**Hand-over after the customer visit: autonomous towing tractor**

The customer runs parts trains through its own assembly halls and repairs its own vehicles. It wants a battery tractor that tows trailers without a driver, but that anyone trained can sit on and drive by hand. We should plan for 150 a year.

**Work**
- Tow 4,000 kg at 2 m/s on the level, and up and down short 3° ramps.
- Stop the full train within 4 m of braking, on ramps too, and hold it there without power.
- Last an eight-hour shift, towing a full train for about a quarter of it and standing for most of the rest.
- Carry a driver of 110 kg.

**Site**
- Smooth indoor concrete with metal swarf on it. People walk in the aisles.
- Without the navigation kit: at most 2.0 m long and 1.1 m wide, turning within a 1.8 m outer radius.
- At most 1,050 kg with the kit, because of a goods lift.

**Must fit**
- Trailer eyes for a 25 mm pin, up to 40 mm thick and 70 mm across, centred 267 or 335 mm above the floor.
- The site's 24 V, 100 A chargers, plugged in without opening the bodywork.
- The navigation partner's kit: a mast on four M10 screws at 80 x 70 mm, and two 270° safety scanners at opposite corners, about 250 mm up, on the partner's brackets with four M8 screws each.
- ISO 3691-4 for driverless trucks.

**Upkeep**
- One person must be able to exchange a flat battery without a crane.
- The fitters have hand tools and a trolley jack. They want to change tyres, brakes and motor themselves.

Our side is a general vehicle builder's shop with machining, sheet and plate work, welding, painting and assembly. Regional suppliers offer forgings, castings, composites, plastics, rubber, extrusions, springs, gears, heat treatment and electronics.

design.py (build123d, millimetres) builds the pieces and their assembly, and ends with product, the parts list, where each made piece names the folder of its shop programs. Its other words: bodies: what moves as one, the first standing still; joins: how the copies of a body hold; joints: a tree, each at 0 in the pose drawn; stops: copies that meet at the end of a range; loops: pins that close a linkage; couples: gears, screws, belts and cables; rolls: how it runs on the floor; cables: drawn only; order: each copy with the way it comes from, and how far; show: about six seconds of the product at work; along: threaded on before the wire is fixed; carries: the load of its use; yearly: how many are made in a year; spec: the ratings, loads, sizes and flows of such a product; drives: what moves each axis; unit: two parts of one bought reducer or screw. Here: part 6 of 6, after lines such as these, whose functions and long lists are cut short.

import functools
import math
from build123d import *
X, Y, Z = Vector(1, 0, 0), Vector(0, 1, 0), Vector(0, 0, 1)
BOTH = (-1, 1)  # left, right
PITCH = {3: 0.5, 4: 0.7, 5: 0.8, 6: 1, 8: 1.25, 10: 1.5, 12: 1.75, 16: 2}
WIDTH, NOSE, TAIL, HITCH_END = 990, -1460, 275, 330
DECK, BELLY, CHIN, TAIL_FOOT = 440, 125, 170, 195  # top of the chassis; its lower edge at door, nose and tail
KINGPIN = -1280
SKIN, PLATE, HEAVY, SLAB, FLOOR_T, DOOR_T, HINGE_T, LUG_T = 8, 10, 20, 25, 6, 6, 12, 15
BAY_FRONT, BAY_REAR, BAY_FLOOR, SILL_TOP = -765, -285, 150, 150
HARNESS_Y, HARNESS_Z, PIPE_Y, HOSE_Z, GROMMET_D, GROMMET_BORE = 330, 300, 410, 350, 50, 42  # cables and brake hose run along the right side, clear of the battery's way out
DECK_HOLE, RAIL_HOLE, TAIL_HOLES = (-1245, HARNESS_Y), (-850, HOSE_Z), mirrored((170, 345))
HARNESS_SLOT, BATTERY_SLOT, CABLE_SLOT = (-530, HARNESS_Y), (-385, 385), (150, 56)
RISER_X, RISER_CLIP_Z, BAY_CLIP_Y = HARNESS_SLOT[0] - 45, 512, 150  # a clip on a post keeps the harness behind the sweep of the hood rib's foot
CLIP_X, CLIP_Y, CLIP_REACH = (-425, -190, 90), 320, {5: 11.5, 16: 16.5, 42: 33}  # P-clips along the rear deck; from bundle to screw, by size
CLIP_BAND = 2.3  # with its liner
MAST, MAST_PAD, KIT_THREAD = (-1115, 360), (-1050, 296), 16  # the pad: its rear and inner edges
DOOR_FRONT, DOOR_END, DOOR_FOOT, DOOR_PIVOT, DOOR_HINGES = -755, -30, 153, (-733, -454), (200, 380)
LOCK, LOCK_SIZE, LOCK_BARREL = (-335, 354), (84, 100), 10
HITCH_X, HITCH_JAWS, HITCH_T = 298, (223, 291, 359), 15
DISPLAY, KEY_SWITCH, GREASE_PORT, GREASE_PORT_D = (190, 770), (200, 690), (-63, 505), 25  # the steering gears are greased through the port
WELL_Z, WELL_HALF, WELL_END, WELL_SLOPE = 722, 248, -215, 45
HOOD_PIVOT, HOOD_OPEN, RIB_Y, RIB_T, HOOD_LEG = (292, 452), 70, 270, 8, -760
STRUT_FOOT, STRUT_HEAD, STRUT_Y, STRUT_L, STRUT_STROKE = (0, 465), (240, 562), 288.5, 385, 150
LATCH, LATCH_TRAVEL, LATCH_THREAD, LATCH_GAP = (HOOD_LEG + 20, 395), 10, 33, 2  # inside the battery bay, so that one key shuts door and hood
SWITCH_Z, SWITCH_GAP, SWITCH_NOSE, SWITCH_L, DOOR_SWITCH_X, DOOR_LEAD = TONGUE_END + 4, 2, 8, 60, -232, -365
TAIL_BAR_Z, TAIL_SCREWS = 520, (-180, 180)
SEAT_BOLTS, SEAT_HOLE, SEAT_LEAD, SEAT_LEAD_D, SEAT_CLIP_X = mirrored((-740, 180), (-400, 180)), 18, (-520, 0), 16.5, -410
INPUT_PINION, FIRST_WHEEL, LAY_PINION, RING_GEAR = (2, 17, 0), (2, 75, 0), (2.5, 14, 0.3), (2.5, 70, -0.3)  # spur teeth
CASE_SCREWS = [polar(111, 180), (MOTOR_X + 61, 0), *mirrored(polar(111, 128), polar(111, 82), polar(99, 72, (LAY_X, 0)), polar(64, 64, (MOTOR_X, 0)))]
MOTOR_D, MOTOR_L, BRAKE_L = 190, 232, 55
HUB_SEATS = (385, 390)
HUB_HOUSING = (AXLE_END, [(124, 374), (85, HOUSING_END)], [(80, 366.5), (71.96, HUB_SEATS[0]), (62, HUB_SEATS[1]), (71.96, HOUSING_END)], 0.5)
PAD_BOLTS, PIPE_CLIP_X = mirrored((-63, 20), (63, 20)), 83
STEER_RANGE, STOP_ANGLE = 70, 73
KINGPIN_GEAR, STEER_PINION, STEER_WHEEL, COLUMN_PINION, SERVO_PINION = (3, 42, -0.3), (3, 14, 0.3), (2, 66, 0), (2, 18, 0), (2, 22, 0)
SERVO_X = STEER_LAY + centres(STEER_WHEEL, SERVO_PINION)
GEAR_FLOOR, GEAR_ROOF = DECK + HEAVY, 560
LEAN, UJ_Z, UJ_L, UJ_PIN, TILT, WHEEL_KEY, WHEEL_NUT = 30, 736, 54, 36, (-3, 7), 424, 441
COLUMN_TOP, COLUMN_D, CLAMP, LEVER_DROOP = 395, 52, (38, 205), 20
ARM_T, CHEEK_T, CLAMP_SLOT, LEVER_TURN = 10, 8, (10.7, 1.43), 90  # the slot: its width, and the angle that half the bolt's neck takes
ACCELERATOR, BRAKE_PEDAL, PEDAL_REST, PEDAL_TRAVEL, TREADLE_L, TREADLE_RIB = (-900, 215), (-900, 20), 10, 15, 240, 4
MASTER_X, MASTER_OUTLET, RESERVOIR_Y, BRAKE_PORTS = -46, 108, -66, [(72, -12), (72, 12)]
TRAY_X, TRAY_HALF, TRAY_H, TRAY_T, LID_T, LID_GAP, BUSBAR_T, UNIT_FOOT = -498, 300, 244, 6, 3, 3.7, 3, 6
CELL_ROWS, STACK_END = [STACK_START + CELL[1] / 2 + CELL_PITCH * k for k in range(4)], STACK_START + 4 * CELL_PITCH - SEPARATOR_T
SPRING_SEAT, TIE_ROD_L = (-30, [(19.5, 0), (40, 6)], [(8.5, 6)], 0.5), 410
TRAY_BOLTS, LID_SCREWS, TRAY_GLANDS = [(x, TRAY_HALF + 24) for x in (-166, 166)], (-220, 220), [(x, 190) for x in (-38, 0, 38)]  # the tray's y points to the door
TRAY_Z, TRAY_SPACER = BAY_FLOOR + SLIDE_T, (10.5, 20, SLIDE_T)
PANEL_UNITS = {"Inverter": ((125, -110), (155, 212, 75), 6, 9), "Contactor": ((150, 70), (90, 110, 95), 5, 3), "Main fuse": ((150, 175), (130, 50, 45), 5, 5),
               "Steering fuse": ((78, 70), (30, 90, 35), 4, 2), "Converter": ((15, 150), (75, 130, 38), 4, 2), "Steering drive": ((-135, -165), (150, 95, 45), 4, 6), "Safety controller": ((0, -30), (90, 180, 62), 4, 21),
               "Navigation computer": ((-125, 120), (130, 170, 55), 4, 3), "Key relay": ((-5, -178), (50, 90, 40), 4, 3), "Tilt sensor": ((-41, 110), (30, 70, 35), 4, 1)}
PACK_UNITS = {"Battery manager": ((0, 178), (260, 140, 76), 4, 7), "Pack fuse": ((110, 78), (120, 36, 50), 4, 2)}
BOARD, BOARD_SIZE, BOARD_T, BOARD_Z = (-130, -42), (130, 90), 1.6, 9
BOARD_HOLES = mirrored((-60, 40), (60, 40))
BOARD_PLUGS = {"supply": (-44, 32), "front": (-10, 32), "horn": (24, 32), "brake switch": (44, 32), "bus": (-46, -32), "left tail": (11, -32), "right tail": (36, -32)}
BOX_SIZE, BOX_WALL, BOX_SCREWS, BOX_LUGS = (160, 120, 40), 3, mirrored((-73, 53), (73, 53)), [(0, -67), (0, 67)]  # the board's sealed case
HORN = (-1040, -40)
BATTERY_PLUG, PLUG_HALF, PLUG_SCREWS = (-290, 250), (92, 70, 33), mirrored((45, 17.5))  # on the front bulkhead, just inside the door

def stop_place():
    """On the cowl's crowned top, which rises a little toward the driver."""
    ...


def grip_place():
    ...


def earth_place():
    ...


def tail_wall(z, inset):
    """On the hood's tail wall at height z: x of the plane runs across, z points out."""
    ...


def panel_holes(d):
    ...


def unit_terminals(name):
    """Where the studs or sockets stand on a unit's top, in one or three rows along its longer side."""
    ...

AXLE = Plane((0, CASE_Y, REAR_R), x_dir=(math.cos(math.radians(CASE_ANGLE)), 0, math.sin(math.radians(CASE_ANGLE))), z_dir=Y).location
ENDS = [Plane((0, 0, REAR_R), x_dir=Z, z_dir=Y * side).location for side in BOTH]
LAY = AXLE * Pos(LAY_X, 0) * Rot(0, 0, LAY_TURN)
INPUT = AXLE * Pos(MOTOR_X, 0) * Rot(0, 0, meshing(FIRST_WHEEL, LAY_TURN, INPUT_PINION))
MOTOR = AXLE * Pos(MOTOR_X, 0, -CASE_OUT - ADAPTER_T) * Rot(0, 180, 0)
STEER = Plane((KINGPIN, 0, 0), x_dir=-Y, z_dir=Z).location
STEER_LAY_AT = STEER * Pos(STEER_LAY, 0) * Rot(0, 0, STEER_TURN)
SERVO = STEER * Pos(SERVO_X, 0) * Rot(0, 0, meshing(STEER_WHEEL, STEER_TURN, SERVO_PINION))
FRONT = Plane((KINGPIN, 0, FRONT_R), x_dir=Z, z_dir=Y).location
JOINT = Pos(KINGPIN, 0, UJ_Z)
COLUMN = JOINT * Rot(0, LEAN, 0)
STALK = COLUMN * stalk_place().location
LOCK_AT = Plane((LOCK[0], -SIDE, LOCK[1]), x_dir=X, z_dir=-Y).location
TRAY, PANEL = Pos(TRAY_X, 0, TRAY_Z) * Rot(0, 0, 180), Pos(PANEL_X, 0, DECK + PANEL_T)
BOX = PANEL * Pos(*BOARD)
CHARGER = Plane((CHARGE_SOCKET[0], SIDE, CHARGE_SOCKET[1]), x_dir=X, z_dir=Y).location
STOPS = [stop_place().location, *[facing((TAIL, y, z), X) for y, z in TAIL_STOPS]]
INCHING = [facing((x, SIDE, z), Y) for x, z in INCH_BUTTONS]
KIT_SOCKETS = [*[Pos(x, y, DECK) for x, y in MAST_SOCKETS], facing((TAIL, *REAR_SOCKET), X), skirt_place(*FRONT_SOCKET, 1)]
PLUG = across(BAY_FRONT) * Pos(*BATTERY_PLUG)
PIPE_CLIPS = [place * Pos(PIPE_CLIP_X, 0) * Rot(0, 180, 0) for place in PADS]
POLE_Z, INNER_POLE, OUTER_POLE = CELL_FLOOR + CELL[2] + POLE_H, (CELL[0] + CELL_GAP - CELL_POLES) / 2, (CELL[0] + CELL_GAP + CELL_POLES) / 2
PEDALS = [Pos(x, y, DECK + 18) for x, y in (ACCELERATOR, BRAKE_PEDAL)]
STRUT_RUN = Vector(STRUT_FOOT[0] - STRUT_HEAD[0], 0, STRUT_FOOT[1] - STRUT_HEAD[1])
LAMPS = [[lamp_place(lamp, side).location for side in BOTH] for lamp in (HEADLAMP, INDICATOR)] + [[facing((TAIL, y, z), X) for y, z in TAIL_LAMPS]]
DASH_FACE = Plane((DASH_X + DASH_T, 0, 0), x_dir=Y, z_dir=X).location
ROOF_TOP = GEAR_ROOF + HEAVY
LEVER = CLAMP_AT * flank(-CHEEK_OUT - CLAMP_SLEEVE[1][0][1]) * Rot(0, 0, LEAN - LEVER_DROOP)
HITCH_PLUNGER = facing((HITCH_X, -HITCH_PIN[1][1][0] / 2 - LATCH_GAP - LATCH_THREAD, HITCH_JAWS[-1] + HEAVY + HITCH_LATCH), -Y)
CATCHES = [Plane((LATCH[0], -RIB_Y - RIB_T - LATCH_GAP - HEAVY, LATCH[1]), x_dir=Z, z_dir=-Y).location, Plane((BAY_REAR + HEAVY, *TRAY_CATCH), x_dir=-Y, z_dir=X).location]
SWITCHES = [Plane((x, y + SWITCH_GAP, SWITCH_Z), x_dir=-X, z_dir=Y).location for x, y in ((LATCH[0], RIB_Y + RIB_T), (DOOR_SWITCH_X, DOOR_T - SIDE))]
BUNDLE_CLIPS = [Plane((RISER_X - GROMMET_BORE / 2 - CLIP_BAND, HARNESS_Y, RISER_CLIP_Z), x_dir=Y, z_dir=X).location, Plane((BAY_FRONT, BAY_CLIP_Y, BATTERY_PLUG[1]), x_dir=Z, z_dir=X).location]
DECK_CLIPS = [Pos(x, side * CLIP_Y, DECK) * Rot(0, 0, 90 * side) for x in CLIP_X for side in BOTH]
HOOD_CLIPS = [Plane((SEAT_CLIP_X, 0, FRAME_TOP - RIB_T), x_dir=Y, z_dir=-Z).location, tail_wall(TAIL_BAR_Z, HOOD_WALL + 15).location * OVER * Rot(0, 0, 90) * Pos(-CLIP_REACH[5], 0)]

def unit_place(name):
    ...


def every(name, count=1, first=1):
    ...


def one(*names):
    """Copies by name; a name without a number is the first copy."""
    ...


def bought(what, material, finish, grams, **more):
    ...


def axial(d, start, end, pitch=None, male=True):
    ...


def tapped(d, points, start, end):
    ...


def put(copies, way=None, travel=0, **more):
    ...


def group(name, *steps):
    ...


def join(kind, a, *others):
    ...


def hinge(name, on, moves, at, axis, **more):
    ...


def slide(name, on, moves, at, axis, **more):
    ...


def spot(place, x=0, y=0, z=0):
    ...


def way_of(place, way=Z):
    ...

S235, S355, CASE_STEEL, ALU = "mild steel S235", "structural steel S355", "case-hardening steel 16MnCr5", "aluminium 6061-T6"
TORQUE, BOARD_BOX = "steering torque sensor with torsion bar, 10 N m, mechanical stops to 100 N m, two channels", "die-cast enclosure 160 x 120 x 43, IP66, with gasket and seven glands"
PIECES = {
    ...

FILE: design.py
    "Main fuse": bought("covered fuse block with a 355 A main fuse, a 125 A charging fuse, a 15 A auxiliary fuse and a negative stud", "PA6-GF30 V0", "black plastic", 260),
    "Key relay": bought("sealed relay 24 V coil 0.1 A, 30 A", "PA6-GF30 V0", "black plastic", 90),
    "Steering fuse": bought("fuse holder with a 50 A fuse", "PA6-GF30 V0", "black plastic", 70),
    "Converter": bought("DC-DC converter 24 V to 12 V 150 W, fused", ALU, "aluminium", 480),
    "Steering drive": bought("servo drive 24 V 25 A rated, 50 A peak, with CAN and safe torque off", ALU, "black anodised aluminium", 650),
    "Safety controller": bought("two-channel safety controller 24 V 5 W, IP67, with scanner, encoder and monitored switch inputs", "PC-ABS V0", "yellow plastic", 620),
    "Navigation computer": bought("sealed fanless navigation computer 24 V 25 W with CAN and wireless LAN", ALU, "grey paint", 1400),
    "Tilt sensor": bought("two-channel safety inclinometer 24 V 1 W, gyro-compensated, 0.1 degree, IP67", ALU, "black anodised aluminium", 140),
    "Junction box": bought("sealed passive distribution box, 7 keyed sockets, 12 V 10 A", "PA6", "black plastic", 300),
    **{name: bought("battery connector pair 350 A with pilot contacts", "PC V0", "red plastic", 330) for name in ("Vehicle plug", "Battery plug")},
    "Charge socket": bought("touch-proof panel charging socket 24 V 160 A with pilot contacts and sprung flap, IP54", "PA6-GF30 V0", "black plastic", 280),
    "Kit socket": bought("keyed M12 panel socket, 12 poles, M16x1.5 thread, with sealing cap", "brass C360", "nickel", 25, threads=axial(KIT_THREAD, 0, -12, 1.5)),
    "Board case": bought(BOARD_BOX, "aluminium A380", "grey paint", 380, threads=tapped(4, BOX_SCREWS, BOX_SIZE[2], BOX_SIZE[2] - 12) + tapped(3, BOARD_HOLES, BOARD_Z, BOARD_Z - 6.5)),
    "Board lid": bought(BOARD_BOX, "aluminium A380", "grey paint", 200),
}

SIDES = ("left", "right")
SEAT_PARTS = [*one("Seat slides", "Seat pan", "Seat cushion", "Back shell", "Back cushion", "Belt reel", "Belt buckle", "Buckle button"), *every("Recliner bolt", 2)]
BODIES = {
    "frame": [],
    "fork": [*one("Fork crown", "Kingpin", "Inner spacer", "Front axle", "Axle washer", "Axle nut", "Lower cone", "Upper cone", "Kingpin nut", "Encoder ring", "Encoder set screw", "Kingpin gear", "Kingpin circlip", "Pilot bush"),
             *every("Fork leg", 2), *every("Wheel bearing inner", 2), *every("Outer spacer", 2), *every("Fork shim", 2)],
    "front wheel": [*one("Front hub", "Front tyre", "Tyre band", "Tyre keeper"), *every("Keeper screw", 4), *every("Wheel bearing outer", 2)],
    **{f"{side} wheel": [*one(f"{side.title()} half shaft"), *[f"{name}-{k + 1}" for name in ("Side gear", "Hub spacer", "Bearing nut", "Drum hub", "Hub key", "Hub washer", "Hub nut", "Hub cap", "Rear tyre")], *every("Hub cone", 2, 2 * k + 1),
                         *every("Rim half", 2, 2 * k + 1), *[copy for name in ("Cap screw", "Rim bolt", "Rim nut") for copy in every(name, 4, 4 * k + 1)],
                         *every("Wheel stud", 8, 8 * k + 1), *every("Wheel nut", 8, 8 * k + 1)] for k, side in enumerate(SIDES)},
    "differential": [*one("Differential case", "Ring gear"), *every("Ring screw", 6), *every("Differential cone", 2)],
    "layshaft": [*one("Layshaft", "First wheel", "Layshaft key"), *every("Layshaft bearing inner", 2)],
    "traction rotor": [*one("Input shaft", "Input key", "Traction rotor", "Parking disc"), *every("Input bearing inner", 2)],
    "steering layshaft": [*one("Steering layshaft", "Steering spur", "Spur key"), *every("Gear bearing inner", 2)],
    "steering output": one("Steering output", "Servo pinion", "Servo key", "Pinion washer", "Pinion screw"),
    "pinion shaft": one("Pinion shaft", "Pinion bearing inner", "Torque shaft", "Torque key", "Torque set screw", "Joint yoke", "Yoke pin"),
    "cross": one("Joint cross"),
    "column": [*one("Column tube", "Clamp spacer", "Clamp bolt", "Clamp sleeve", "Shroud front", "Shroud rear", "Stalk", "Stalk nut"), *every("Column arm", 2), *every("Tilt pin", 2),
               *every("Column bearing outer", 2), *every("Shroud screw", 4)],
    "clamp lever": one("Clamp lever"),
    "hand wheel": [*one("Column shaft", "Joint yoke-2", "Yoke pin-2", "Hand wheel", "Wheel boss", "Wheel key", "Hand wheel nut", "Wheel cap"), *every("Spoke screw", 2), *every("Column bearing inner", 2)],
    "hood": [*one("Hood", "Hood grip", "Seat gland", "Seat gland nut", "Seat plate", "Tail bar"), *every("Hood rib", 2), *every("Hood screw", 2), *every("Hood washer", 2), *every("Strut pin", 2, 3), *every("Strut clip", 2, 3),
             *every("Hood clip", 2), *every("Clip screw", 2, len(DECK_CLIPS) + 1), *SEAT_PARTS, *every("Seat spacer", 4), *every("Seat washer", 4), *every("Seat bolt", 4)],
    "hood latch": one("Catch bolt-1"),
    "battery catch": one("Catch bolt-2"),
    **{f"{side} strut {part}": [f"Gas spring {part}-{k + 1}"] for k, side in enumerate(SIDES) for part in ("rod", "tube")},
    "door": [*one("Door", "Lock housing", "Lock clamp"), *every("Door lug", 2)],
    "lock": one("Lock plug", "Lock cam"),
    "hitch pin": one("Hitch pin"),
    "hitch latch": one("Latch plunger"),
    "accelerator": one("Accelerator treadle"),
    "brake pedal": one("Brake treadle"),
}

JOINS = [
    # the chassis is MAG-welded in a jig
    *[j for rail in every("Frame rail", 2) for j in join("weld", rail, "Battery floor", "Front bulkhead", "Rear bulkhead", "Tail plate", "Front deck", "Rear deck")],
    *join("weld", "Front skirt", "Front deck", "Front bulkhead"), *join("weld", "Right side", "Rear deck", "Battery floor", "Rear panel"), *join("weld", "Left quarter", "Rear deck", "Rear panel"),
    *join("weld", "Sill", "Battery floor"), *join("weld", "Rear deck", "Rear panel", "Latch bracket", "Harness post", *every("Strut lug", 2), *every("Switch bracket", 2)), *join("weld", "Rear panel", *every("Hood lug", 2)),
    *join("weld", "Front deck", *every("Steering stop", 2)), *join("weld", "Front bulkhead", "Latch bracket", *every("Door hinge", 2)), *join("weld", "Door", *every("Door lug", 2)),
    *join("weld", "Hitch plate", "Hitch lug", *every("Hitch jaw", 3)), *join("weld", "Hitch lug", "Hitch jaw-3"),
    *join("weld", "Fork crown", "Kingpin", *every("Fork leg", 2)), *join("weld", "Column foot", *every("Column cheek", 2)),
    *join("weld", "Column tube", *every("Column arm", 2)), *join("weld", "Seat plate", *every("Hood rib", 2)), *join("weld", "Tail bar", *every("Hood rib", 2)), *join("weld", "Battery tray", "Tray end", "Gland end", "Tray lug"),
    *[j for k, side in zip((1, 2), SIDES) for j in (
        *join("weld", f"Frame rail-{k}", f"Axle seat-{k}"), *join("weld", f"{side.title()} axle tube", f"Axle flange-{k}", f"Axle flange-{k + 2}", f"Saddle-{k}"), *join("weld", f"Saddle-{k}", f"Axle pad-{k}"),
        *join("press", f"{side.title()} half shaft", *every("Hub cone", 2, 2 * k - 1)), *join("press", f"Hub housing-{k}", *every("Hub cup", 2, 2 * k - 1), f"Hub seal-{k}"))],
    *join("press", "Differential case", *every("Differential cone", 2)), *join("press", "Layshaft", "First wheel", *every("Layshaft bearing inner", 2)),
    *join("press", "Input shaft", *every("Input bearing inner", 2)), *join("press", "Gearcase left", *every("Case dowel", 2)),
    *join("press", "Upper gear plate", "Pinion bearing outer"), *join("press", "Motor adapter", "Input seal"),
    *join("press", "Front hub", "Tyre band", *every("Wheel bearing outer", 2)), *join("press", "Kingpin housing", "Lower cup", "Upper cup", "Kingpin seal"),
    *join("press", "Kingpin", "Lower cone", "Upper cone", "Pilot bush"), *join("press", "Steering layshaft", "Steering spur", *every("Gear bearing inner", 2)),
    *join("press", "Pinion shaft", "Pinion bearing inner"), *join("press", "Torque shaft", "Yoke pin"),
    *join("press", "Column tube", *every("Column bearing outer", 2)), *join("press", "Column shaft", "Yoke pin-2", *every("Column bearing inner", 2)), *join("clamp", "Column tube", "Shroud front", "Shroud rear"),
    *join("glue", "Cowl", *every("Cowl bracket", 2), *every("Dash bracket", 2)), *join("glue", "Battery lid", "Lid gasket"), *join("glue", "Battery tray", "Cell mat"),
    *join("glue", "Hood", "Hood grip"), *join("snap", "Dash", "Display"),
]

COLUMN_UP, COLUMN_REAR, CASE_X = way_of(COLUMN), way_of(COLUMN, X), way_of(AXLE, X)
# Pedals, catches and the plunger are returned by springs inside them, and the lock has a detent; holds_by names the two parts of each
JOINTS = [
    hinge("steering", "frame", "fork", (KINGPIN, 0, DECK), Z, range=[-STEER_RANGE, STEER_RANGE], after={"tilt": 0}),
    hinge("front wheel", "fork", "front wheel", FRONT.position, Y),
    *[hinge(f"{side} wheel", "frame", f"{side} wheel", spot(end, z=HUB_SEATS[0]), Y) for side, end in zip(SIDES, ENDS)],
    hinge("traction", "frame", "differential", AXLE.position, Y),
    hinge("layshaft", "frame", "layshaft", LAY.position, Y),
    hinge("traction rotor", "frame", "traction rotor", INPUT.position, Y),
    hinge("steering layshaft", "frame", "steering layshaft", spot(STEER_LAY_AT, z=GEAR_ROOF), Z),
    hinge("steering output", "frame", "steering output", spot(SERVO, z=ROOF_TOP), Z),
    hinge("pinion shaft", "frame", "pinion shaft", spot(STEER, z=GEAR_ROOF), Z),
    hinge("tilt", "frame", "column", JOINT.position, Y, range=list(TILT), after={"clamp lever": LEVER_TURN}, holds_by=one("Clamp sleeve", "Column cheek")),
    hinge("clamp lever", "column", "clamp lever", LEVER.position, -Y, type="screw", pitch=PITCH[10], range=[0, LEVER_TURN]),
    hinge("hand wheel", "column", "hand wheel", spot(COLUMN, z=COLUMN_TOP), COLUMN_UP),
    hinge("cross", "hand wheel", "cross", JOINT.position, COLUMN_REAR),
    hinge("hood", "frame", "hood", (HOOD_PIVOT[0], 0, HOOD_PIVOT[1]), Y, range=[0, HOOD_OPEN], after={"hood latch": LATCH_TRAVEL}),
    *[slide(name, "frame", name, place.position, way_of(place), range=[0, LATCH_TRAVEL], holds_by=[f"Catch bolt-{k}", f"Catch body-{k}"]) for k, name, place in zip((1, 2), ("hood latch", "battery catch"), CATCHES)],
    slide("hitch latch", "frame", "hitch latch", HITCH_PLUNGER.position, -Y, range=[0, LATCH_TRAVEL], holds_by=one("Latch plunger", "Latch body")),
    *[joint for side, way in zip(SIDES, BOTH) for joint in (
        hinge(f"{side} strut foot", "frame", f"{side} strut rod", (STRUT_FOOT[0], way * STRUT_Y, STRUT_FOOT[1]), Y),
        slide(f"{side} strut", f"{side} strut rod", f"{side} strut tube", (STRUT_FOOT[0], way * STRUT_Y, STRUT_FOOT[1]), -STRUT_RUN.normalized(), range=[round(STRUT_L - STRUT_STROKE - STRUT_RUN.length), round(STRUT_L - STRUT_RUN.length)]))],
    hinge("lock", "door", "lock", spot(LOCK_AT, y=LOCK_BARREL), Y, range=[0, 90], holds_by=one("Lock plug", "Lock housing")),
    hinge("door", "frame", "door", (*DOOR_PIVOT, DOOR_HINGES[0]), -Z, range=[0, 90], after={"lock": 90}, holds_by="hand"),
    slide("hitch pin", "frame", "hitch pin", (HITCH_X, 0, HITCH_JAWS[-1]), Z, range=[0, 190], after={"hitch latch": LATCH_TRAVEL}, comes_out=True, holds_by="hand"),
    *[hinge(name, "frame", name, place.position, -Y, range=[0, PEDAL_TRAVEL], holds_by=one(f"{unit} treadle", f"{unit} base")) for name, unit, place in zip(("accelerator", "brake pedal"), ("Accelerator", "Brake"), PEDALS)],
]


def ratio(driver, driven):
    return -driver[1] / driven[1]


def axle_side(k, side, out):
    """One side of the axle, from the gearcase outward; out is the way to that side."""
    return [group(f"{side} tube", put(f"{side.title()} axle tube"), put(f"Axle flange-{k}", -out, 30), put(f"Axle flange-{k + 2}", out, 30), put(f"Saddle-{k}", Z, 40), put(f"Axle pad-{k}", Z, 20)),
            put(f"Differential shim-{k}", out, 20), put(f"@{side} tube", out, 30),
            *[put(every("Tube screw", count, 6 * k - back), path=[list(out * 70), list(way_of(ENDS[k - 1], Y * way))]) for count, back, way in ((4, 5, 160), (2, 1, -160))],
            group(f"{side} bearings", put(f"Hub housing-{k}"), put([f"Hub cup-{2 * k - 1}", f"Hub cone-{2 * k - 1}"], -out, 40), put(f"Hub spacer-{k}", out, 45), put([f"Hub cup-{2 * k}", f"Hub cone-{2 * k}"], out, 40),
                  put(f"Hub seal-{k}", out, 20), put(f"{side.title()} half shaft", out, 580), put(f"Bearing nut-{k}", -out, 530)),
            put(f"@{side} bearings", out, 520), put(f"Drum brake-{k}", out, 120), put(every("Housing screw", 6, 6 * k - 5), out, 80),
            put(f"Hub key-{k}", Z, 12), put(f"Drum hub-{k}", out, 100), put(f"Hub washer-{k}", out, 25), put(f"Hub nut-{k}", out, 25),
            put(f"Hub cap-{k}", out, 20), put(every("Cap screw", 4, 4 * k - 3), out, 30), put(every("Wheel stud", 8, 8 * k - 7), out, 50)]


def rear_wheel(k, side, out):
    return [group(f"{side} wheel", put(f"Rear tyre-{k}"), put(f"Rim half-{2 * k - 1}", -out, 70), put(f"Rim half-{2 * k}", out, 70), put(every("Rim bolt", 4, 4 * k - 3), -out, 30), put(every("Rim nut", 4, 4 * k - 3), out, 25)),
            put(f"@{side} wheel", out, 130), put(every("Wheel nut", 8, 8 * k - 7), out, 60)]


def bearing(name, k):
    return [f"{name} bearing inner-{k}", f"{name} bearing outer-{k}"]


def lamp(name, lens, k, nut, place):
    return [put([f"{name}-{k}", f"{lens}-{k}"], way_of(place), 60), put(f"Lamp nut-{nut}", -way_of(place), 20)]


OUTWARD = list(zip((1, 2), SIDES, (-Y, Y)))
ORDER = [
    # the welded chassis
    put("Frame rail-1"), put("Battery floor", Z, 320), put("Frame rail-2", -Z, 320), put("Front bulkhead", Z, 320), put("Rear bulkhead", Z, 300), put("Tail plate", X, 40),
    put(every("Axle seat", 2), -Z, 200), put(every("Door hinge", 2), X, 30), put("Front deck", Z, 40), put(every("Steering stop", 2), -Z, 330), put(["Latch bracket", *every("Switch bracket", 2)], Z, 70), put("Rear deck", Z, 30),
    put("Front skirt", -X, 750),
    put("Rear panel", X, 20), put("Right side", Y, 20), put("Left quarter", -Y, 20), put("Sill", -Y, 20), put(every("Hood lug", 2), X, 20), put([*every("Strut lug", 2), "Harness post"], Z, 20),
    put("Counterweight", -Z, 320), put(every("Weight bolt", 4), path=[[-115, 0, 0], [0, 0, -350]]),
    group("hitch", put("Hitch plate"), put(every("Hitch jaw", 3), X, 20), put("Hitch lug", Z, 20)), put("@hitch", X, 60), put(every("Hitch bolt", 4), X, 90),
    put([*every("Short grommet", 2), "Long grommet-2"], X, 30), put([*every("Short grommet", 3, 3), "Long grommet-1"], Z, 30), put("Long grommet-3", Y, 30), put(every("Slot grommet", 2), Z, 30),
    *[put(every(name, 2), path=[[0, travel, 0], [0, 0, -40], [60, 0, 0], [0, -900, 0]]) for name, travel in (("Guard switch", 25), ("Guard switch nut", 50))],
    *[put(copy, X, 20) for k in (1, 2) for copy in (f"Bundle clip-{k}", f"Clip screw-{len(DECK_CLIPS + HOOD_CLIPS + PIPE_CLIPS) + k}")],
    put(["Vehicle plug", "Battery plug"], X, 20), put(every("Plug screw", 2), X, 45),
    put("Earth washer", way_of(earth_place()), 10), put("Earth screw", way_of(earth_place()), 35), put("Earth nut", -way_of(earth_place()), 25),
    *[step for k, place in zip((1, 2), LAMPS[2]) for step in lamp("Tail lamp", "Tail lens", k, k + 4, place)], put(every("Inching button", 2), Y, 55), put(every("Switch nut", 2, 3), -Y, 45),
    put([*every("Stop button", 2, 2), *every("Stop mushroom", 2, 2)], X, 55), put(every("Switch nut", 2, 5), -X, 45), put("Kit socket-3", X, 20), put("Kit socket-4", way_of(KIT_SOCKETS[3]), 20),
    put("Charge socket", Y, 65), put(every("Socket screw", 2), Y, 20), put(every("Battery slide", 2), -Y, 930), put(every("Slide screw", 6), Z, 25), put(every("Tray spacer", 2), Z, 15),
    # the rear axle: the three shafts are meshed in a nest, which lowers them into the left half; all outer rings slide in by hand
    group("axle",
          group("gear train",
                put("Layshaft"), put("Layshaft key", way_of(LAY, X), 20), put("First wheel", -Y, 50), put(bearing("Layshaft", 1), -Y, 25), put(bearing("Layshaft", 2), Y, 25),
                group("differential", put(["Differential case", *every("Side gear", 2)]), put("Ring gear", Y, 70), put(every("Ring screw", 6), -Y, 90),
                      put(["Differential cone-1", "Differential cup-1"], -Y, 30), put(["Differential cone-2", "Differential cup-2"], Y, 30)),
                put("@differential", -CASE_X, 100),
                group("input", put("Input shaft"), put(bearing("Input", 1), -Y, 90), put(bearing("Input", 2), Y, 25)), put("@input", CASE_X, 50)),
          put("Gearcase left"), put(every("Case dowel", 2), Y, 20), put("@gear train", Y, 160), put(["Layshaft wave washer", "Input wave washer"], Y, 10), put("Gearcase right", Y, 100), put(every("Case screw", len(CASE_SCREWS)), Y, 110), put([*every("Oil plug", 2), "Breather"], Y, 30),
          *[step for k, side, out in OUTWARD for step in axle_side(k, side, out)],
          group("adapter", put("Motor adapter"), put("Input seal", Y, 20)), put("@adapter", -Y, 70), put(every("Adapter screw", 4), -Y, 60), put("Input key", way_of(INPUT, X), 15),
          put(["Traction motor", "Traction rotor"], -Y, 50), put(every("Motor bolt", 4), Y, 40), put(["Parking brake", "Parking disc"], -Y, 35), put(every("Parking brake screw", 3), -Y, 75),
          put(every("Pipe clip", 2), -Z, 20), put(every("Clip screw", 2, len(DECK_CLIPS + HOOD_CLIPS) + 1), -Z, 15)),
    put("@axle", -Z, 400), put(every("Axle bolt", 8), -Z, 55),
    # fork and steering gear
    group("fork",
          put("Fork crown"), put("Kingpin", Z, 30), put(every("Fork leg", 2), -Z, 20),
          group("front wheel", put("Front hub"), put(["Front tyre", "Tyre band"], -Y, 110), put("Tyre keeper", -Y, 15), put(every("Keeper screw", 4), -Y, 25),
                put(bearing("Wheel", 1), -Y, 25), put("Inner spacer", Y, 90), put(bearing("Wheel", 2), Y, 25)),
          put("@front wheel", -Z, 210), put(every("Outer spacer", 2), -Z, 70), put(every("Fork shim", 2), -Z, 70), put("Front axle", -Y, 185), put("Axle washer", Y, 30), put("Axle nut", Y, 30),
          group("housing", put("Kingpin housing"), put(["Lower cup", "Lower cone"], -Z, 45), put("Kingpin seal", -Z, 20), put("Grease nipple", -X, 15)),
          put("@housing", Z, 180), put(["Upper cup", "Upper cone"], Z, 100), put("Kingpin nut", Z, 80), put("Pilot bush", Z, 25)),
    put("@fork", -Z, 420), put("Lower gear plate", Z, 100), put(every("Kingpin screw", 6), Z, 70),
    put(["Encoder ring", "Encoder reader"], Z, 70), put(every("Reader screw", 2), Z, 35), put("Encoder set screw", X, 15), put("Kingpin gear", Z, 55), put("Kingpin circlip", Z, 20),
    group("steering layshaft", put("Steering layshaft"), put("Spur key", way_of(STEER_LAY_AT, X), 20), put("Steering spur", Z, 50), put(bearing("Gear", 1), -Z, 20), put(bearing("Gear", 2), Z, 20)),
    put("@steering layshaft", path=[[0, 0, 15], [0, -60, 0], [0, 0, 100]]), put("Gear wave washer", Z, 10), put(every("Gear post", 4), Z, 20),
    group("upper plate", put("Upper gear plate"), put(bearing("Pinion", 1), -Z, 20), put("Pinion shaft", -Z, 80),
          group("servo", put(["Steering motor", "Steering output"]), put("Servo key", way_of(SERVO, X), 15), put("Servo pinion", -Z, 35), put("Pinion washer", -Z, 10), put("Pinion screw", -Z, 25)), put("@servo", Z, 70), put(every("Servo screw", 4), -Z, 45)),
    put("@upper plate", Z, 200), put(every("Post screw", 4), Z, 170), group("guard", put("Gear guard"), put("Guard grommet", Y, 15)), put("@guard", -X, 170), put(every("Guard screw", 4), -X, 20),
    # the column
    group("column bracket", put("Column foot"), put(every("Column cheek", 2), Z, 20)), put("@column bracket", Z, 150), put(every("Foot screw", 4), Z, 35),
    put("Torque key", path=[[0, -8, 0], [60, 0, 0]]), put(["Torque sensor", "Torque shaft"], Z, 380), put(every("Sensor screw", 2), Z, 20),
    group("column", put("Column tube"), put("Column arm-1", -Y, 20), put("Column arm-2", Y, 20), put(bearing("Column", 1), -COLUMN_UP, 90), put("Column shaft", COLUMN_UP, 390),
          put(bearing("Column", 2), COLUMN_UP, 90), put([*every("Joint yoke", 2), "Joint cross"], -COLUMN_UP, 70), put("Yoke pin-2", -COLUMN_REAR, 55), put("Clamp spacer", COLUMN_REAR, 30)),
    put("@column", Z, 260), put("Yoke pin-1", Y, 75), put("Tilt pin-1", -Y, 25), put("Tilt pin-2", Y, 25), put("Torque set screw", X, 25), put("Clamp bolt", Y, 170),
    group("shroud", put("Shroud front"), put("Stalk", way_of(STALK), 40), put("Stalk nut", path=[list(way_of(STALK) * -30), list(COLUMN_REAR * 80)])),
    put("@shroud", -COLUMN_REAR, 110), put("Shroud rear", COLUMN_REAR, 120), put(every("Shroud screw", 4), COLUMN_REAR, 135),
    put("Wheel key", COLUMN_REAR, 15), put(["Hand wheel", "Wheel boss", *every("Spoke screw", 2)], COLUMN_UP, 70), put("Hand wheel nut", COLUMN_UP, 70), put("Wheel cap", COLUMN_UP, 40),
    # cowl, dash and floor
    put("Junction box", Z, 20), put(every("Unit screw", 2, len(panel_holes(4)) + 1), Z, 50),
    group("cowl", put("Cowl"), put("Cowl bracket-1", Y, 30), put("Cowl bracket-2", -Y, 30), put("Dash bracket-1", Y, 30), put("Dash bracket-2", -Y, 30),
          *[step for k in (1, 2) for step in (*lamp("Headlamp", "Headlamp lens", k, k, LAMPS[0][k - 1]), *lamp("Indicator", "Indicator lens", k, k + 2, LAMPS[1][k - 1]))],
          put(["Stop button", "Stop mushroom"], stop_place().z_dir, 60), put("Switch nut-1", -stop_place().z_dir, 55)),
    put("@cowl", path=[[0, 0, 4], [-330, 0, 0]]), put(every("Cowl screw", 4), path=[[0, 0, 25], [300, 0, 0]]),
    group("dash", put("Dash"), put(["Display", "Key switch", "Grease plug"], X, 60), put("Switch nut-2", -X, 55)), put("@dash", path=[[30, 0, 0], [0, 0, -5], [150, 0, 0], [0, 0, 15], [300, 0, 0], [0, 0, 800]]),
    put([*every("Dash screw", 4), *every("Dash side screw", 2)], X, 25), put("Clamp sleeve", -Y, 85), put("Clamp lever", -Y, 30),
    group("floor", put("Floor plate"), put("Horn", -Z, 15), put(["Accelerator base", "Accelerator treadle"], Z, 20), put(["Brake base", "Brake treadle", "Master cylinder", "Reservoir cap"], Z, 125), put(every("Pedal screw", 4), Z, 16)),
    put("@floor", Z, 120), put(every("Floor screw", 4), Z, 25), put(every("Kit socket", 2), Z, 20),
    # the battery
    group("battery", put("Battery tray"), put(["Tray end", "Gland end"], Z, 250), put("Tray lug", X, 15), put("Battery vent", Y, 15), put("Cell mat", Z, 250),
          *[put(copy, Z, 250) for copy in ("Cell clamp-1", "Cell pad-1", *every("Cell", 8), *every("Cell separator", 3), "Cell pad-2", "Cell clamp-2")],
          put(every("Tie rod", 2), Y, TIE_ROD_L + 10), put(every("Tie nut", 2), Y, 20), put(every("Stack spring", 2), -Y, 70), put(every("Spring seat", 2), -Y, 55), put(every("Tie nut", 2, 3), -Y, 20),
          put([*every("Busbar", 7), *every("Cable lug", 2)], Z, 40), put(every("Pole screw", 16), Z, 50), put(list(PACK_UNITS), Z, 250), put(every("Manager screw", 4), Z, 250),
          put(every("Cable gland", 3), -Y, 20), put(every("Gland nut", 3), Y, 100),
          group("lid", put("Battery lid"), put("Lid gasket", -Z, 40)), put("@lid", Z, 45), *[put(every(name, 2, first), way, 15) for name in ("Lid spacer", "Lid washer", "Lid screw") for first, way in ((1, X), (3, -X))]),
    put("@battery", -Y, 850), put(every("Tray bolt", 2), Z, 35), put(["Catch body-2", "Catch bolt-2"], X, 35), put(every("Catch screw", 2, 3), X, 25),
    # controllers
    group("controllers", put("Controller plate"), put([*PANEL_UNITS, "Board case"], Z, 20), put([*every("Inverter screw", 4), *every("Switchgear screw", 4), *every("Unit screw", len(panel_holes(4)))], Z, 100),
          put("Vehicle board", Z, 100), put(every("Board screw", 4), Z, 40), put("Board lid", Z, 60), put(every("Board lid screw", 4), Z, 20)),
    put("@controllers", Z, 20), put(every("Plate screw", 4), Z, 25), put(every("Hood buffer", 2), Z, 25),
    put(every("Deck clip", len(DECK_CLIPS)), Z, 20), put(every("Clip screw", len(DECK_CLIPS)), Z, 15),
    # the hood's frame is hung first; then come its latch, the battery door, its shell and the seat
    group("hood frame", put("Seat plate"), put(every("Hood rib", 2), -Z, 20), put("Tail bar", X, 30),
          *[put(copy, way_of(place), 20) for k, place in enumerate(HOOD_CLIPS, 1) for copy in (f"Hood clip-{k}", f"Clip screw-{len(DECK_CLIPS) + k}")]), put("@hood frame", Z, 150),
    *[step for k, side, out in OUTWARD for step in (put([f"Hood pin-{k}", f"Strut pin-{k}", f"Strut pin-{k + 2}"], out, 35), put([f"Gas spring tube-{k}", f"Gas spring rod-{k}"], out, 30))],
    put(every("Strut clip", 4), -X, 12), put(["Catch body-1", "Catch bolt-1"], path=[[0, -31, 0], [0, 0, -60], [0, -200, 0]]), put(every("Catch screw", 2), path=[[0, -70, 0], [70, 0, 0], [0, -200, 0]]),
    group("door", put("Door"), put(every("Door lug", 2), Y, 20), put(["Lock housing", "Lock plug"], -Y, 45), put("Lock clamp", Y, 40)), put("Door washer", Z, 10), put("@door", -Y, 60),
    put("Door pin-1", -Z, 90), put("Door pin-2", Z, 80), put("Lock cam", path=[[0, 6, 0], [250, 0, 0], [0, -120, 0]]),
    put(every("Seat spacer", 4), Z, 15), put(every("Seat washer", 4), Z, 15),
    group("hood", put("Hood"), put("Hood grip", grip_place().z_dir, 40), put("Seat gland", Z, 20), put("Seat gland nut", -Z, 15)), put("@hood", Z, 350), *[put(every(name, 2), tail_wall(TAIL_BAR_Z, 0).z_dir, 25) for name in ("Hood washer", "Hood screw")],
    put("Seat slides", Z, 90), put(every("Seat bolt", 4), Z, 45), put(SEAT_PARTS[1:], Z, 100),
    # rear wheels and hitch pin
    *[step for k, side, out in OUTWARD for step in rear_wheel(k, side, out)],
    put("Hitch pin", Z, 200), put(["Latch body", "Latch plunger"], -Y, 50),
]


def lead(d, colour, *corners):
    """A cable in straight runs with bends of four diameters; a body's name puts the corners after it on that body."""
    body, route = "frame", []
    for corner in corners:
        if isinstance(corner, str):
            body = corner
        else:
            route.append((body, Vector(corner)))
    runs = [b - a for (_, a), (_, b) in zip(route, route[1:])]
    room = [run.length * (0.95 if k in (0, len(runs) - 1) else 0.48) for k, run in enumerate(runs)]
    through = [(*route[0], runs[0])]
    for k, (body, corner) in enumerate(route[1:-1]):
        reach = min(4 * d * math.tan(math.radians(runs[k].get_angle(runs[k + 1]) / 2)), *room[k:k + 2])
        through += [(body, corner - runs[k].normalized() * reach, runs[k]), (body, corner + runs[k + 1].normalized() * reach, runs[k + 1])]
    through.append((*route[-1], runs[-1]))
    return {"d": d, "finish": colour, "through": [[body, [round(v, 1) for v in point], [round(v, 3) for v in way.normalized()]] for body, point, way in through]}


def terminal(name, k=None):
    """A stud or socket of a bought unit, or a plug of the vehicle board."""
    return spot(BOX, *BOARD_PLUGS[name], BOARD_Z + BOARD_T) if k is None else spot(unit_place(name), *unit_terminals(name)[k])


def onto(z, *name):
    """The last two corners of a lead that comes down on a terminal from the height z."""
    end = terminal(*name)
    return (end.X, end.Y, z), end


def arch(d, colour, z, start, end):
    return lead(d, colour, *onto(z, *start)[::-1], *onto(z, *end))


def harness(side, lift, z, *end):
    """From below the front deck, under the floor and up under the hood; side and lift are the lead's place in the bundle."""
    y, front, rear = HARNESS_Y + side, DECK_HOLE[0] + lift, RISER_X - lift
    return (front, y, HARNESS_Z + lift), (rear, y, HARNESS_Z + lift), (rear, y, z), *onto(z, *end)


def down_hole(side, lift, z):
    return DECK_HOLE[0] + lift, HARNESS_Y + side, z


def under_floor(side, lift):
    """Out through the right rail and back through the front bulkhead."""
    x, z = RAIL_HOLE[0] + side, HOSE_Z + lift
    return (x, 200, z), (x, PIPE_Y - side, z), (BAY_FRONT + 50, PIPE_Y - side, z)


def up_slot(behind, lift, z, *end):
    """Through the harness's slot, so far behind the harness."""
    x, y = RISER_X + behind, HARNESS_Y + 10
    return (x, y, HOSE_Z + lift), (x, y, z), *onto(z, *end)


def through_clips(side, shift, lift, z, plug):
    """From a unit down to the deck and through its P-clips; shift and lift are the lead's place in the bundle."""
    y, low = side * CLIP_Y + shift, spot(DECK_CLIPS[0], z=10.3).Z + lift
    return *onto(z, *plug)[::-1], (CLIP_X[0] - 32 + 2 * lift, y, z), (CLIP_X[0] - 32 + 2 * lift, y, low), (CLIP_X[-1] + 18, y, low)


def to_tail(d, side, shift, lift, z, plug, place, deep):
    """To the back of a fitting at the tail, which ends deep behind its panel."""
    x, y, end = TAIL_HOLES[0][0] + 2 * lift, side * abs(TAIL_HOLES[0][1]) + 2 * shift, spot(place, z=-deep)
    return lead(d, SHEATH, *through_clips(side, shift, lift, z, plug), (x - 35, side * CLIP_Y + shift, 478 + lift), (x, y, 478 + lift), (x, y, end.Z + 4), spot(place, z=-deep - 22), end)


def from_mast(place, side, lift, z, *end):
    x, y, _ = place.position
    return lead(6, SHEATH, spot(place, z=-12), (x, y, HARNESS_Z + lift), (x + 70, HARNESS_Y + side, HARNESS_Z + lift), *harness(side, lift, z, *end)[1:])


def sense_lead(side, x, row, lane):
    """From a busbar's screw to the manager."""
    z, top = POLE_Z + 21, spot(TRAY, side * x, CELL_ROWS[row], POLE_Z + BUSBAR_T + 6)
    return lead(2, SHEATH, top, spot(TRAY, side * x, CELL_ROWS[row], z), spot(TRAY, side * lane, CELL_ROWS[row] + 30, z), spot(TRAY, side * lane, 100, z), *onto(TRAY_Z + z, "Battery manager", 3 + side))


def from_cells(side, colour, *end):
    lug = spot(TRAY, side * INNER_POLE, CELL_ROWS[-1] + 44, POLE_Z + 7)
    return lead(12, colour, lug, lug + way_of(TRAY, Y) * 25, *onto(lug.Z, *end))


def through_plug(d, colour, side, z, *end):
    """From the manager through a gland and a loop behind the door to the battery's half of the plug; from the vehicle's half along the bulkhead, round the tray and up."""
    (x, high), (length, _, thick), level = TRAY_GLANDS[1 + side], PLUG_HALF, side * 14
    inside, loop, clip = spot(TRAY, x, TRAY_HALF - 40, high), spot(TRAY, x, TRAY_HALF + 136, high), spot(BUNDLE_CLIPS[1], level, 0, GROMMET_BORE / 2 + CLIP_BAND)
    up = (BATTERY_SLOT[0] + 25 - 22 * side, BATTERY_SLOT[1])
    return [lead(d, colour, *onto(inside.Z, "Battery manager", 3 + 2 * side)[::-1], inside, loop, spot(PLUG, loop.Y - BATTERY_PLUG[0], level, thick / 2), spot(PLUG, -length, level, thick / 2)),
            lead(d, colour, *[spot(PLUG, length + run, level, thick / 2) for run in (0, 60)], clip - Y * 60, (clip.X, HARNESS_Y + 10, clip.Z), (*up, clip.Z), (*up, z), *onto(z, *end))]


def from_charger(d, colour, side, z, *end):
    start, x, y = spot(CHARGER, side * 14, 0, -55), BATTERY_SLOT[0] - 62 + 14 * abs(side), BATTERY_SLOT[1] + side * 12
    return lead(d, colour, start, (start.X, y - 10, start.Z + 20 * (1 - side)), (x, y, start.Z + 70 - 20 * side), (x, y, z), *onto(z, *end))


# Rails. 24 V: eight cells, 300 Ah > 400 A fuse in the pack > manager (400 A, a fused sense lead from each busbar) > plug > 355 A fuse > contactor (400 A) > inverter
#   (550 A for the motor's 510 A at 45 N m, in three phases of 70 mm2; 1.7 A to the parking brake; it reads the motor's first encoder, its probe and the accelerator).
#   The inverter takes 300 A at most from the pack, so the peak pull lasts to 1.2 m/s, and the full train climbs 3 degrees at 1.6 m/s.
#   Contactor > 50 A fuse > steering drive (25 A rated, 50 A peak to the servo motor; it reads the motor's encoder and the torque sensor).
#   Charging socket (100 A) > 125 A fuse > plug; its pilot contact has a lead to the safety controller, and bars travel.
#   Each lead is drawn as one sheath with all its cores
# 24 V auxiliary: 15 A fuse > key relay, whose coil the key feeds > converter, and safety controller, which feeds the computer, the kit's sockets and the contactor's coil (0.6 A).
#   With the key off, nothing behind the relay or the contactor has power.
# The safety controller reads, each on two channels: three stop buttons, seat switch, inching buttons, the key's automatic position, the motor's second encoder, the kingpin's encoder,
#   the torque sensor (by way of the steering drive), the tilt sensor, the switches of hood and door, the charging pilot and the two scanners. Hood or door open, or the charger in, bars all travel.
#   On a stop the inverter brakes the train at 0.6 m/s2, but with 3090 N at most, and with the steering still live;
#   at standstill, or at once if the speed doesn't fall, it takes the torque off both drives and drops the contactor, so that the brake shuts, also with 3090 N.
#   Only the rear tyres brake, and they grip with 3100 N while the trailers push. Downhill the full train so slows by less, 0.29 m/s2 on 3 degrees, and the tilt sensor
#   lowers the speed that is allowed, by hand too: evenly from 2 m/s at 0.9 degrees to 1.2 m/s at 3. No stop is then longer than the 3.3 m on the level; over 3 degrees it stops.
#   In bends the kingpin's encoder lowers it too, so that the sideways acceleration stays under 1.5 m/s2: 2 m/s up to 25 degrees of steering, 0.84 m/s at 70.
#   Inching needs an empty seat and a fresh press, and runs at 0.2 m/s for 1 s at most. Driverless travel needs the scanners' clear signal at the kit's sockets.
#   By hand the servo assists the torque on the hand wheel; in driverless travel 4 N m on that wheel, or a seated person, stops the servo and the tractor.
# 12 V, 12 A: converter > vehicle board > headlamps (3 A fuse), indicators and display (1.5 A), tail lamps (1 A) and horn (4 A); the board reads the stalk and the brake switch.
SHEATH, PLUS, PHASE = "black rubber", "#b01818 rubber", "#e07010 rubber"
SAFETY = {name: ("Safety controller", k) for k, name in enumerate(("steering drive", "supply", "door", "bus", "rear scanner", "left stop", "kingpin", "speed", "inverter", "front stop", "hood", "contactor",
                                                                  "mast", "inch ahead", "right stop", "front scanner", "inch astern", "charger", "computer", "tilt", "seat"))}
PORTS = [[spot(end, x, y, HUB_HOUSING[1][0][1] - 12) for x, y in BRAKE_PORTS] for end in ENDS]
PIPE_Z = spot(PIPE_CLIPS[0], z=4.8).Z
CABLES = [
    from_cells(-1, SHEATH, "Battery manager", 0), from_cells(1, PLUS, "Pack fuse", 0), arch(12, PLUS, TRAY_Z + 150, ("Pack fuse", 1), ("Battery manager", 6)),
    *through_plug(12, SHEATH, -1, 592, "Main fuse", 0), *through_plug(9, SHEATH, 0, 638, "Navigation computer", 2), *through_plug(12, PLUS, 1, 568, "Main fuse", 4),
    sense_lead(1, INNER_POLE, 0, 95), *[sense_lead(side, x, row, lane) for side in BOTH for x, row, lane in ((OUTER_POLE, 1, 98), (INNER_POLE, 2, 92), (OUTER_POLE, 3, 101))],
    from_charger(10, SHEATH, -1, 533, "Main fuse", 0), from_charger(10, PLUS, 1, 557, "Main fuse", 2), from_charger(5, SHEATH, 0, 615, *SAFETY["charger"]),
    arch(12, PLUS, 600, ("Main fuse", 3), ("Contactor", 2)), arch(12, PLUS, 615, ("Contactor", 0), ("Inverter", 4)), arch(12, SHEATH, 660, ("Main fuse", 0), ("Inverter", 3)),
    *[lead(14, PHASE, spot(MOTOR, x, 146, 110), spot(MOTOR, x, 200, 110), (spot(MOTOR, x, 200, 110).X, terminal("Inverter", k).Y, 600), *onto(600, "Inverter", k)) for k, x in enumerate((30, 0, -30))],
    *[lead(6, SHEATH, spot(MOTOR, x, 108, 172), spot(MOTOR, x, 108, 205), spot(MOTOR, x, 108, 205) + Z * 150, *onto(z, *end)) for x, z, end in ((20, 560, ("Inverter", 5)), (-20, 630, SAFETY["speed"]))],
    lead(5, SHEATH, spot(MOTOR, z=MOTOR_L + 28) + Z * 74, spot(MOTOR, z=MOTOR_L + 28) + Z * 250, *onto(575, "Inverter", 6)),
    arch(6, PLUS, 590, ("Contactor", 0), ("Steering fuse", 1)), arch(6, PLUS, 635, ("Steering fuse", 0), ("Steering drive", 5)), arch(6, SHEATH, 650, ("Main fuse", 0), ("Steering drive", 4)),
    arch(6, SHEATH, 670, ("Main fuse", 1), ("Key relay", 1)), arch(6, SHEATH, 625, ("Key relay", 2), ("Converter", 1)), arch(6, SHEATH, 540, ("Key relay", 2), SAFETY["supply"]), arch(6, SHEATH, 545, ("Converter", 0), ("supply",)),
    arch(5, SHEATH, 575, SAFETY["contactor"], ("Contactor", 1)), arch(6, SHEATH, 556, SAFETY["computer"], ("Navigation computer", 0)),
    arch(6, SHEATH, 556, SAFETY["inverter"], ("Inverter", 7)), arch(6, SHEATH, 540, SAFETY["steering drive"], ("Steering drive", 3)), arch(5, SHEATH, 548, SAFETY["bus"], ("bus",)),
    arch(5, SHEATH, 535, SAFETY["tilt"], ("Tilt sensor", 0)),
    # the switches of hood and door
    lead(5, SHEATH, spot(SWITCHES[0], z=SWITCH_L), spot(SWITCHES[0], z=SWITCH_L + 35), *up_slot(40, SWITCH_Z - HOSE_Z, 596, *SAFETY["hood"])),
    lead(5, SHEATH, spot(SWITCHES[1], z=SWITCH_L), (DOOR_SWITCH_X, DOOR_LEAD, SWITCH_Z), (DOOR_SWITCH_X, DOOR_LEAD, 590), *onto(590, *SAFETY["door"])),
    # the front harness
    lead(12, SHEATH, *onto(535, "Junction box", 6)[::-1], down_hole(0, 13, 535), *harness(0, 13, 590, "front")),
    *[lead(d, colour, spot(STEER, SERVO_X + 56, y, ROOF_TOP + 180), spot(STEER, SERVO_X + 110, y, ROOF_TOP + 180), (x, -282, z), (x, 250, z), down_hole(side, lift, z), *harness(side, lift, high, "Steering drive", k))
      for k, (d, colour, y, x, z, side, lift, high) in enumerate(((9, PHASE, -16, -1350, 604, 13, 5, 640), (6, SHEATH, 16, -1350, 620, 14, -7, 625)))],
    lead(6, SHEATH, spot(STOPS[0], z=-48), spot(STOPS[0], z=-130), down_hole(-12, 10, 660), *harness(-12, 10, 572, *SAFETY["front stop"])),
    lead(5, SHEATH, spot(STEER, -65, 0, GEAR_FLOOR + 7), spot(STEER, -84, 0, GEAR_FLOOR + 7), spot(STEER, -84, 0, 500), spot(STEER, -135, 0, 500), down_hole(-16, 0, 500), *harness(-16, 0, 608, *SAFETY["kingpin"])),
    lead(5, SHEATH, spot(STEER, 0, -36, 653), spot(STEER, 0, -62, 653), spot(STEER, -90, -62, 636), down_hole(-12, -11, 636), *harness(-12, -11, 615, "Steering drive", 2)),
    lead(6, SHEATH, spot(DASH_FACE, *KEY_SWITCH, -46), spot(DASH_FACE, *KEY_SWITCH, -80), down_hole(-2, -16, 690), *harness(-2, -16, 634, "Key relay", 0)),
    from_mast(KIT_SOCKETS[0], -4, -2, 580, *SAFETY["mast"]), from_mast(KIT_SOCKETS[1], 5, -7, 560, "Navigation computer", 1),
    lead(6, SHEATH, spot(KIT_SOCKETS[3], z=-12), spot(KIT_SOCKETS[3], z=-50), (DECK_HOLE[0] + 70, HARNESS_Y + 4, HARNESS_Z + 2), *harness(4, 2, 600, *SAFETY["front scanner"])[1:]),
    *[lead(4, SHEATH, spot(place, z=-4), spot(place, z=-42), (x, y, z), *onto(z, "Junction box", k))
      for k, (place, x, y, z) in enumerate(((LAMPS[1][0], -1350, 100, 680), (LAMPS[0][0], -1352, 115, 668), (LAMPS[0][1], -1340, 150, 660), (LAMPS[1][1], -1312, 225, 660)))],
    lead(5, SHEATH, spot(DASH_FACE, *DISPLAY, -45), spot(DASH_FACE, *DISPLAY, -80), *onto(700, "Junction box", 4)),
    lead(5, SHEATH, "column", spot(STALK, -9, 0, -22), spot(STALK, -46, 0, -22), spot(COLUMN, -60, 56, 70), "frame", (-1300, 75, 740), *onto(580, "Junction box", 5)),
    # pedals and horn
    lead(5, SHEATH, (ACCELERATOR[0] - 60, ACCELERATOR[1], DECK), (ACCELERATOR[0] - 60, ACCELERATOR[1], HOSE_Z + 4), (-900, 150, HOSE_Z + 4), *under_floor(-7, 4), *up_slot(85, 4, 626, "Inverter", 8)),
    lead(5, SHEATH, spot(PEDALS[1], MASTER_X + 22, 0, -29), spot(PEDALS[1], 20, 0, -29), (-843, BRAKE_PEDAL[1] + 35, 380), *under_floor(7, 4), *up_slot(55, 4, 550, "brake switch")),
    lead(5, SHEATH, (*HORN, DECK - FLOOR_T - 48), (*HORN, HOSE_Z + 11), (RAIL_HOLE[0], HORN[1], HOSE_Z + 11), *under_floor(0, 11), *up_slot(70, 11, 562, "horn")),
    # tail and seat
    to_tail(5, -1, 0, -4.5, 560, ("left tail",), LAMPS[2][0], 4), to_tail(5, -1, 4, 2.5, 570, SAFETY["left stop"], STOPS[1], 48), to_tail(6, -1, -4, 2.5, 582, SAFETY["rear scanner"], KIT_SOCKETS[2], 12),
    to_tail(5, 1, 3.2, -4.2, 582, ("right tail",), LAMPS[2][1], 4), to_tail(5, 1, -5, 1.8, 602, SAFETY["right stop"], STOPS[2], 48),
    to_tail(4, 1, 0, 5.5, 566, SAFETY["inch ahead"], INCHING[0], 46), to_tail(4, 1, 5, 1.8, 550, SAFETY["inch astern"], INCHING[1], 46),

    lead(5, SHEATH, "hood", (*SEAT_LEAD, WELL_Z + 22), (*SEAT_LEAD, WELL_Z - 36), spot(HOOD_CLIPS[0], 0, -40, 4.8), spot(HOOD_CLIPS[0], 0, 50, 4.8), (-200, 0, 688), (215, -90, 560),
         *[spot(HOOD_CLIPS[1], 0, y, 4.8) for y in (50, -50)], "frame", (170, 110, 470), (235, 190, 452), (140, 235, 450), (140, CLIP_Y - 3.2, DECK + 6.1), *through_clips(1, -3.2, -4.2, 535, SAFETY["seat"])[-2::-1]),
    # a brake hose, with a loop that lets the floor be lifted, runs to the right wheel; a steel pipe clipped to the axle goes on to the left one
    lead(8, SHEATH, spot(PEDALS[1], MASTER_X + 28, 0, -MASTER_OUTLET), spot(PEDALS[1], 60, 0, -MASTER_OUTLET), (-840, BRAKE_PEDAL[1], 250), (-1000, 120, 250), (-1000, 200, HOSE_Z - 9), *under_floor(0, -9)[:2],
         (-225, PIPE_Y, HOSE_Z - 9), (-185, 335, 330), (-95, 326, PORTS[1][0].Z), PORTS[1][0] - Y * 34, PORTS[1][0]),
    lead(5, "steel", PORTS[1][1], PORTS[1][1] - Y * 27, (PIPE_CLIP_X, 335, PIPE_Z), (PIPE_CLIP_X, 258, PIPE_Z), (98, 235, 288), (98, 55, 288), (PIPE_CLIP_X, 30, PIPE_Z), (PIPE_CLIP_X, -335, PIPE_Z), PORTS[0][0] + Y * 27, PORTS[0][0]),
]

product = {
    "name": "Autonomous three-wheel tow tractor, 4,000 kg",
    "yearly": 150,
    "pieces": PIECES,
    "bodies": BODIES,
    "joins": JOINS,
    "joints": JOINTS,
    "stops": [{"joint": "hood", "at": 0, "between": one("Hood rib", "Hood buffer")}, {"joint": "hood", "at": HOOD_OPEN, "between": one("Hood rib", "Rear panel")},
              {"joint": "door", "at": 0, "between": one("Door", "Rear bulkhead")}, {"joint": "door", "at": 90, "between": one("Door", "Door hinge")},
              *[{"joint": "tilt", "at": end, "between": one("Clamp bolt", "Column cheek-2")} for end in TILT],
              {"joint": "hitch pin", "at": 0, "between": one("Hitch pin", "Hitch jaw-3")}],
    "loops": [{"between": ["cross", "pinion shaft"], "at": list(spot(COLUMN, y=16)), "axis": list(Y)},
              *[{"between": [f"{side} strut tube", "hood"], "at": [STRUT_HEAD[0], way * STRUT_Y, STRUT_HEAD[1]], "axis": list(Y)} for side, way in zip(SIDES, BOTH)]],
    # In a bend the differential lets the two wheels turn at different speeds; here both follow its case
    "couples": [*[{"follows": f"{side} wheel", "drive": "traction", "ratio": 1, "between": one(f"Side gear-{k}", "Differential case"), "unit": True} for k, side, _ in OUTWARD],
                {"follows": "layshaft", "drive": "traction", "ratio": ratio(RING_GEAR, LAY_PINION), "between": one("Layshaft", "Ring gear")},
                {"follows": "traction rotor", "drive": "layshaft", "ratio": ratio(FIRST_WHEEL, INPUT_PINION), "between": one("Input shaft", "First wheel")},
                {"follows": "steering layshaft", "drive": "steering", "ratio": ratio(KINGPIN_GEAR, STEER_PINION), "between": one("Steering layshaft", "Kingpin gear")},
                {"follows": "steering output", "drive": "steering layshaft", "ratio": ratio(STEER_WHEEL, SERVO_PINION), "between": one("Servo pinion", "Steering spur")},
                {"follows": "pinion shaft", "drive": "steering layshaft", "ratio": ratio(STEER_WHEEL, COLUMN_PINION), "between": one("Pinion shaft", "Steering spur")}],
    # 19 and 45 N m x 22.06 x 0.92 at the differential pull 1925 and 4550 N; a full train needs 1000 N on the level and 3610 N on 3 degrees.
    # The parking brake holds 3090 N at the tyres, just under their grip, against 2610 N on that slope.
    # 1.27 and 2.5 N m x 225 x 0.88 at the kingpin
    "drives": [{"joint": "traction", "by": one("Traction motor", "Traction rotor"), "rated": 385, "peak": 910, "speed": 573, "brake": True},
               {"joint": "steering", "by": one("Steering motor", "Steering output"), "rated": 250, "peak": 490, "speed": 60, "brake": False}],
    # Both rear wheels drive; one is named
    "rolls": {"along": [-1, 0, 0], "wheels": [["front wheel", "Front tyre-1"], ["left wheel", "Rear tyre-1"], ["right wheel", "Rear tyre-2"]], "driven_by": "left wheel"},
    "cables": CABLES,
    "order": ORDER,
    "show": [{"light": True, "seconds": 0.3}, {"move": {"accelerator": 12, "traction": -200}, "seconds": 1.1}, {"move": {"accelerator": 0, "steering": 60, "tilt": 0}, "seconds": 0.7}, {"move": {"steering": -60, "tilt": 0}, "seconds": 1},
             {"move": {"steering": 0, "tilt": 0, "hitch latch": LATCH_TRAVEL}, "seconds": 0.5}, {"move": {"hitch pin": 120}, "seconds": 0.3}, {"move": {"traction": -80}, "seconds": 0.7}, {"move": {"hitch pin": 0, "lock": 90}, "seconds": 0.3},
             {"move": {"hitch latch": 0, "door": 80}, "seconds": 0.5}, {"move": {"hood latch": LATCH_TRAVEL}, "seconds": 0.2}, {"move": {"hood": HOOD_OPEN}, "seconds": 1}],
    "carries": [{"on": ["Seat pan-1"], "newtons": 1100}, {"on": ["Hitch pin-1"], "newtons": 4500, "way": [1, 0, 0]}, {"on": ["Floor plate-1"], "newtons": 1100}],
    "spec": {"size": [HITCH_END - NOSE, WIDTH, None], "grams": 970000, "volts": 24, "watts": 900, "run_hours": 8},
}
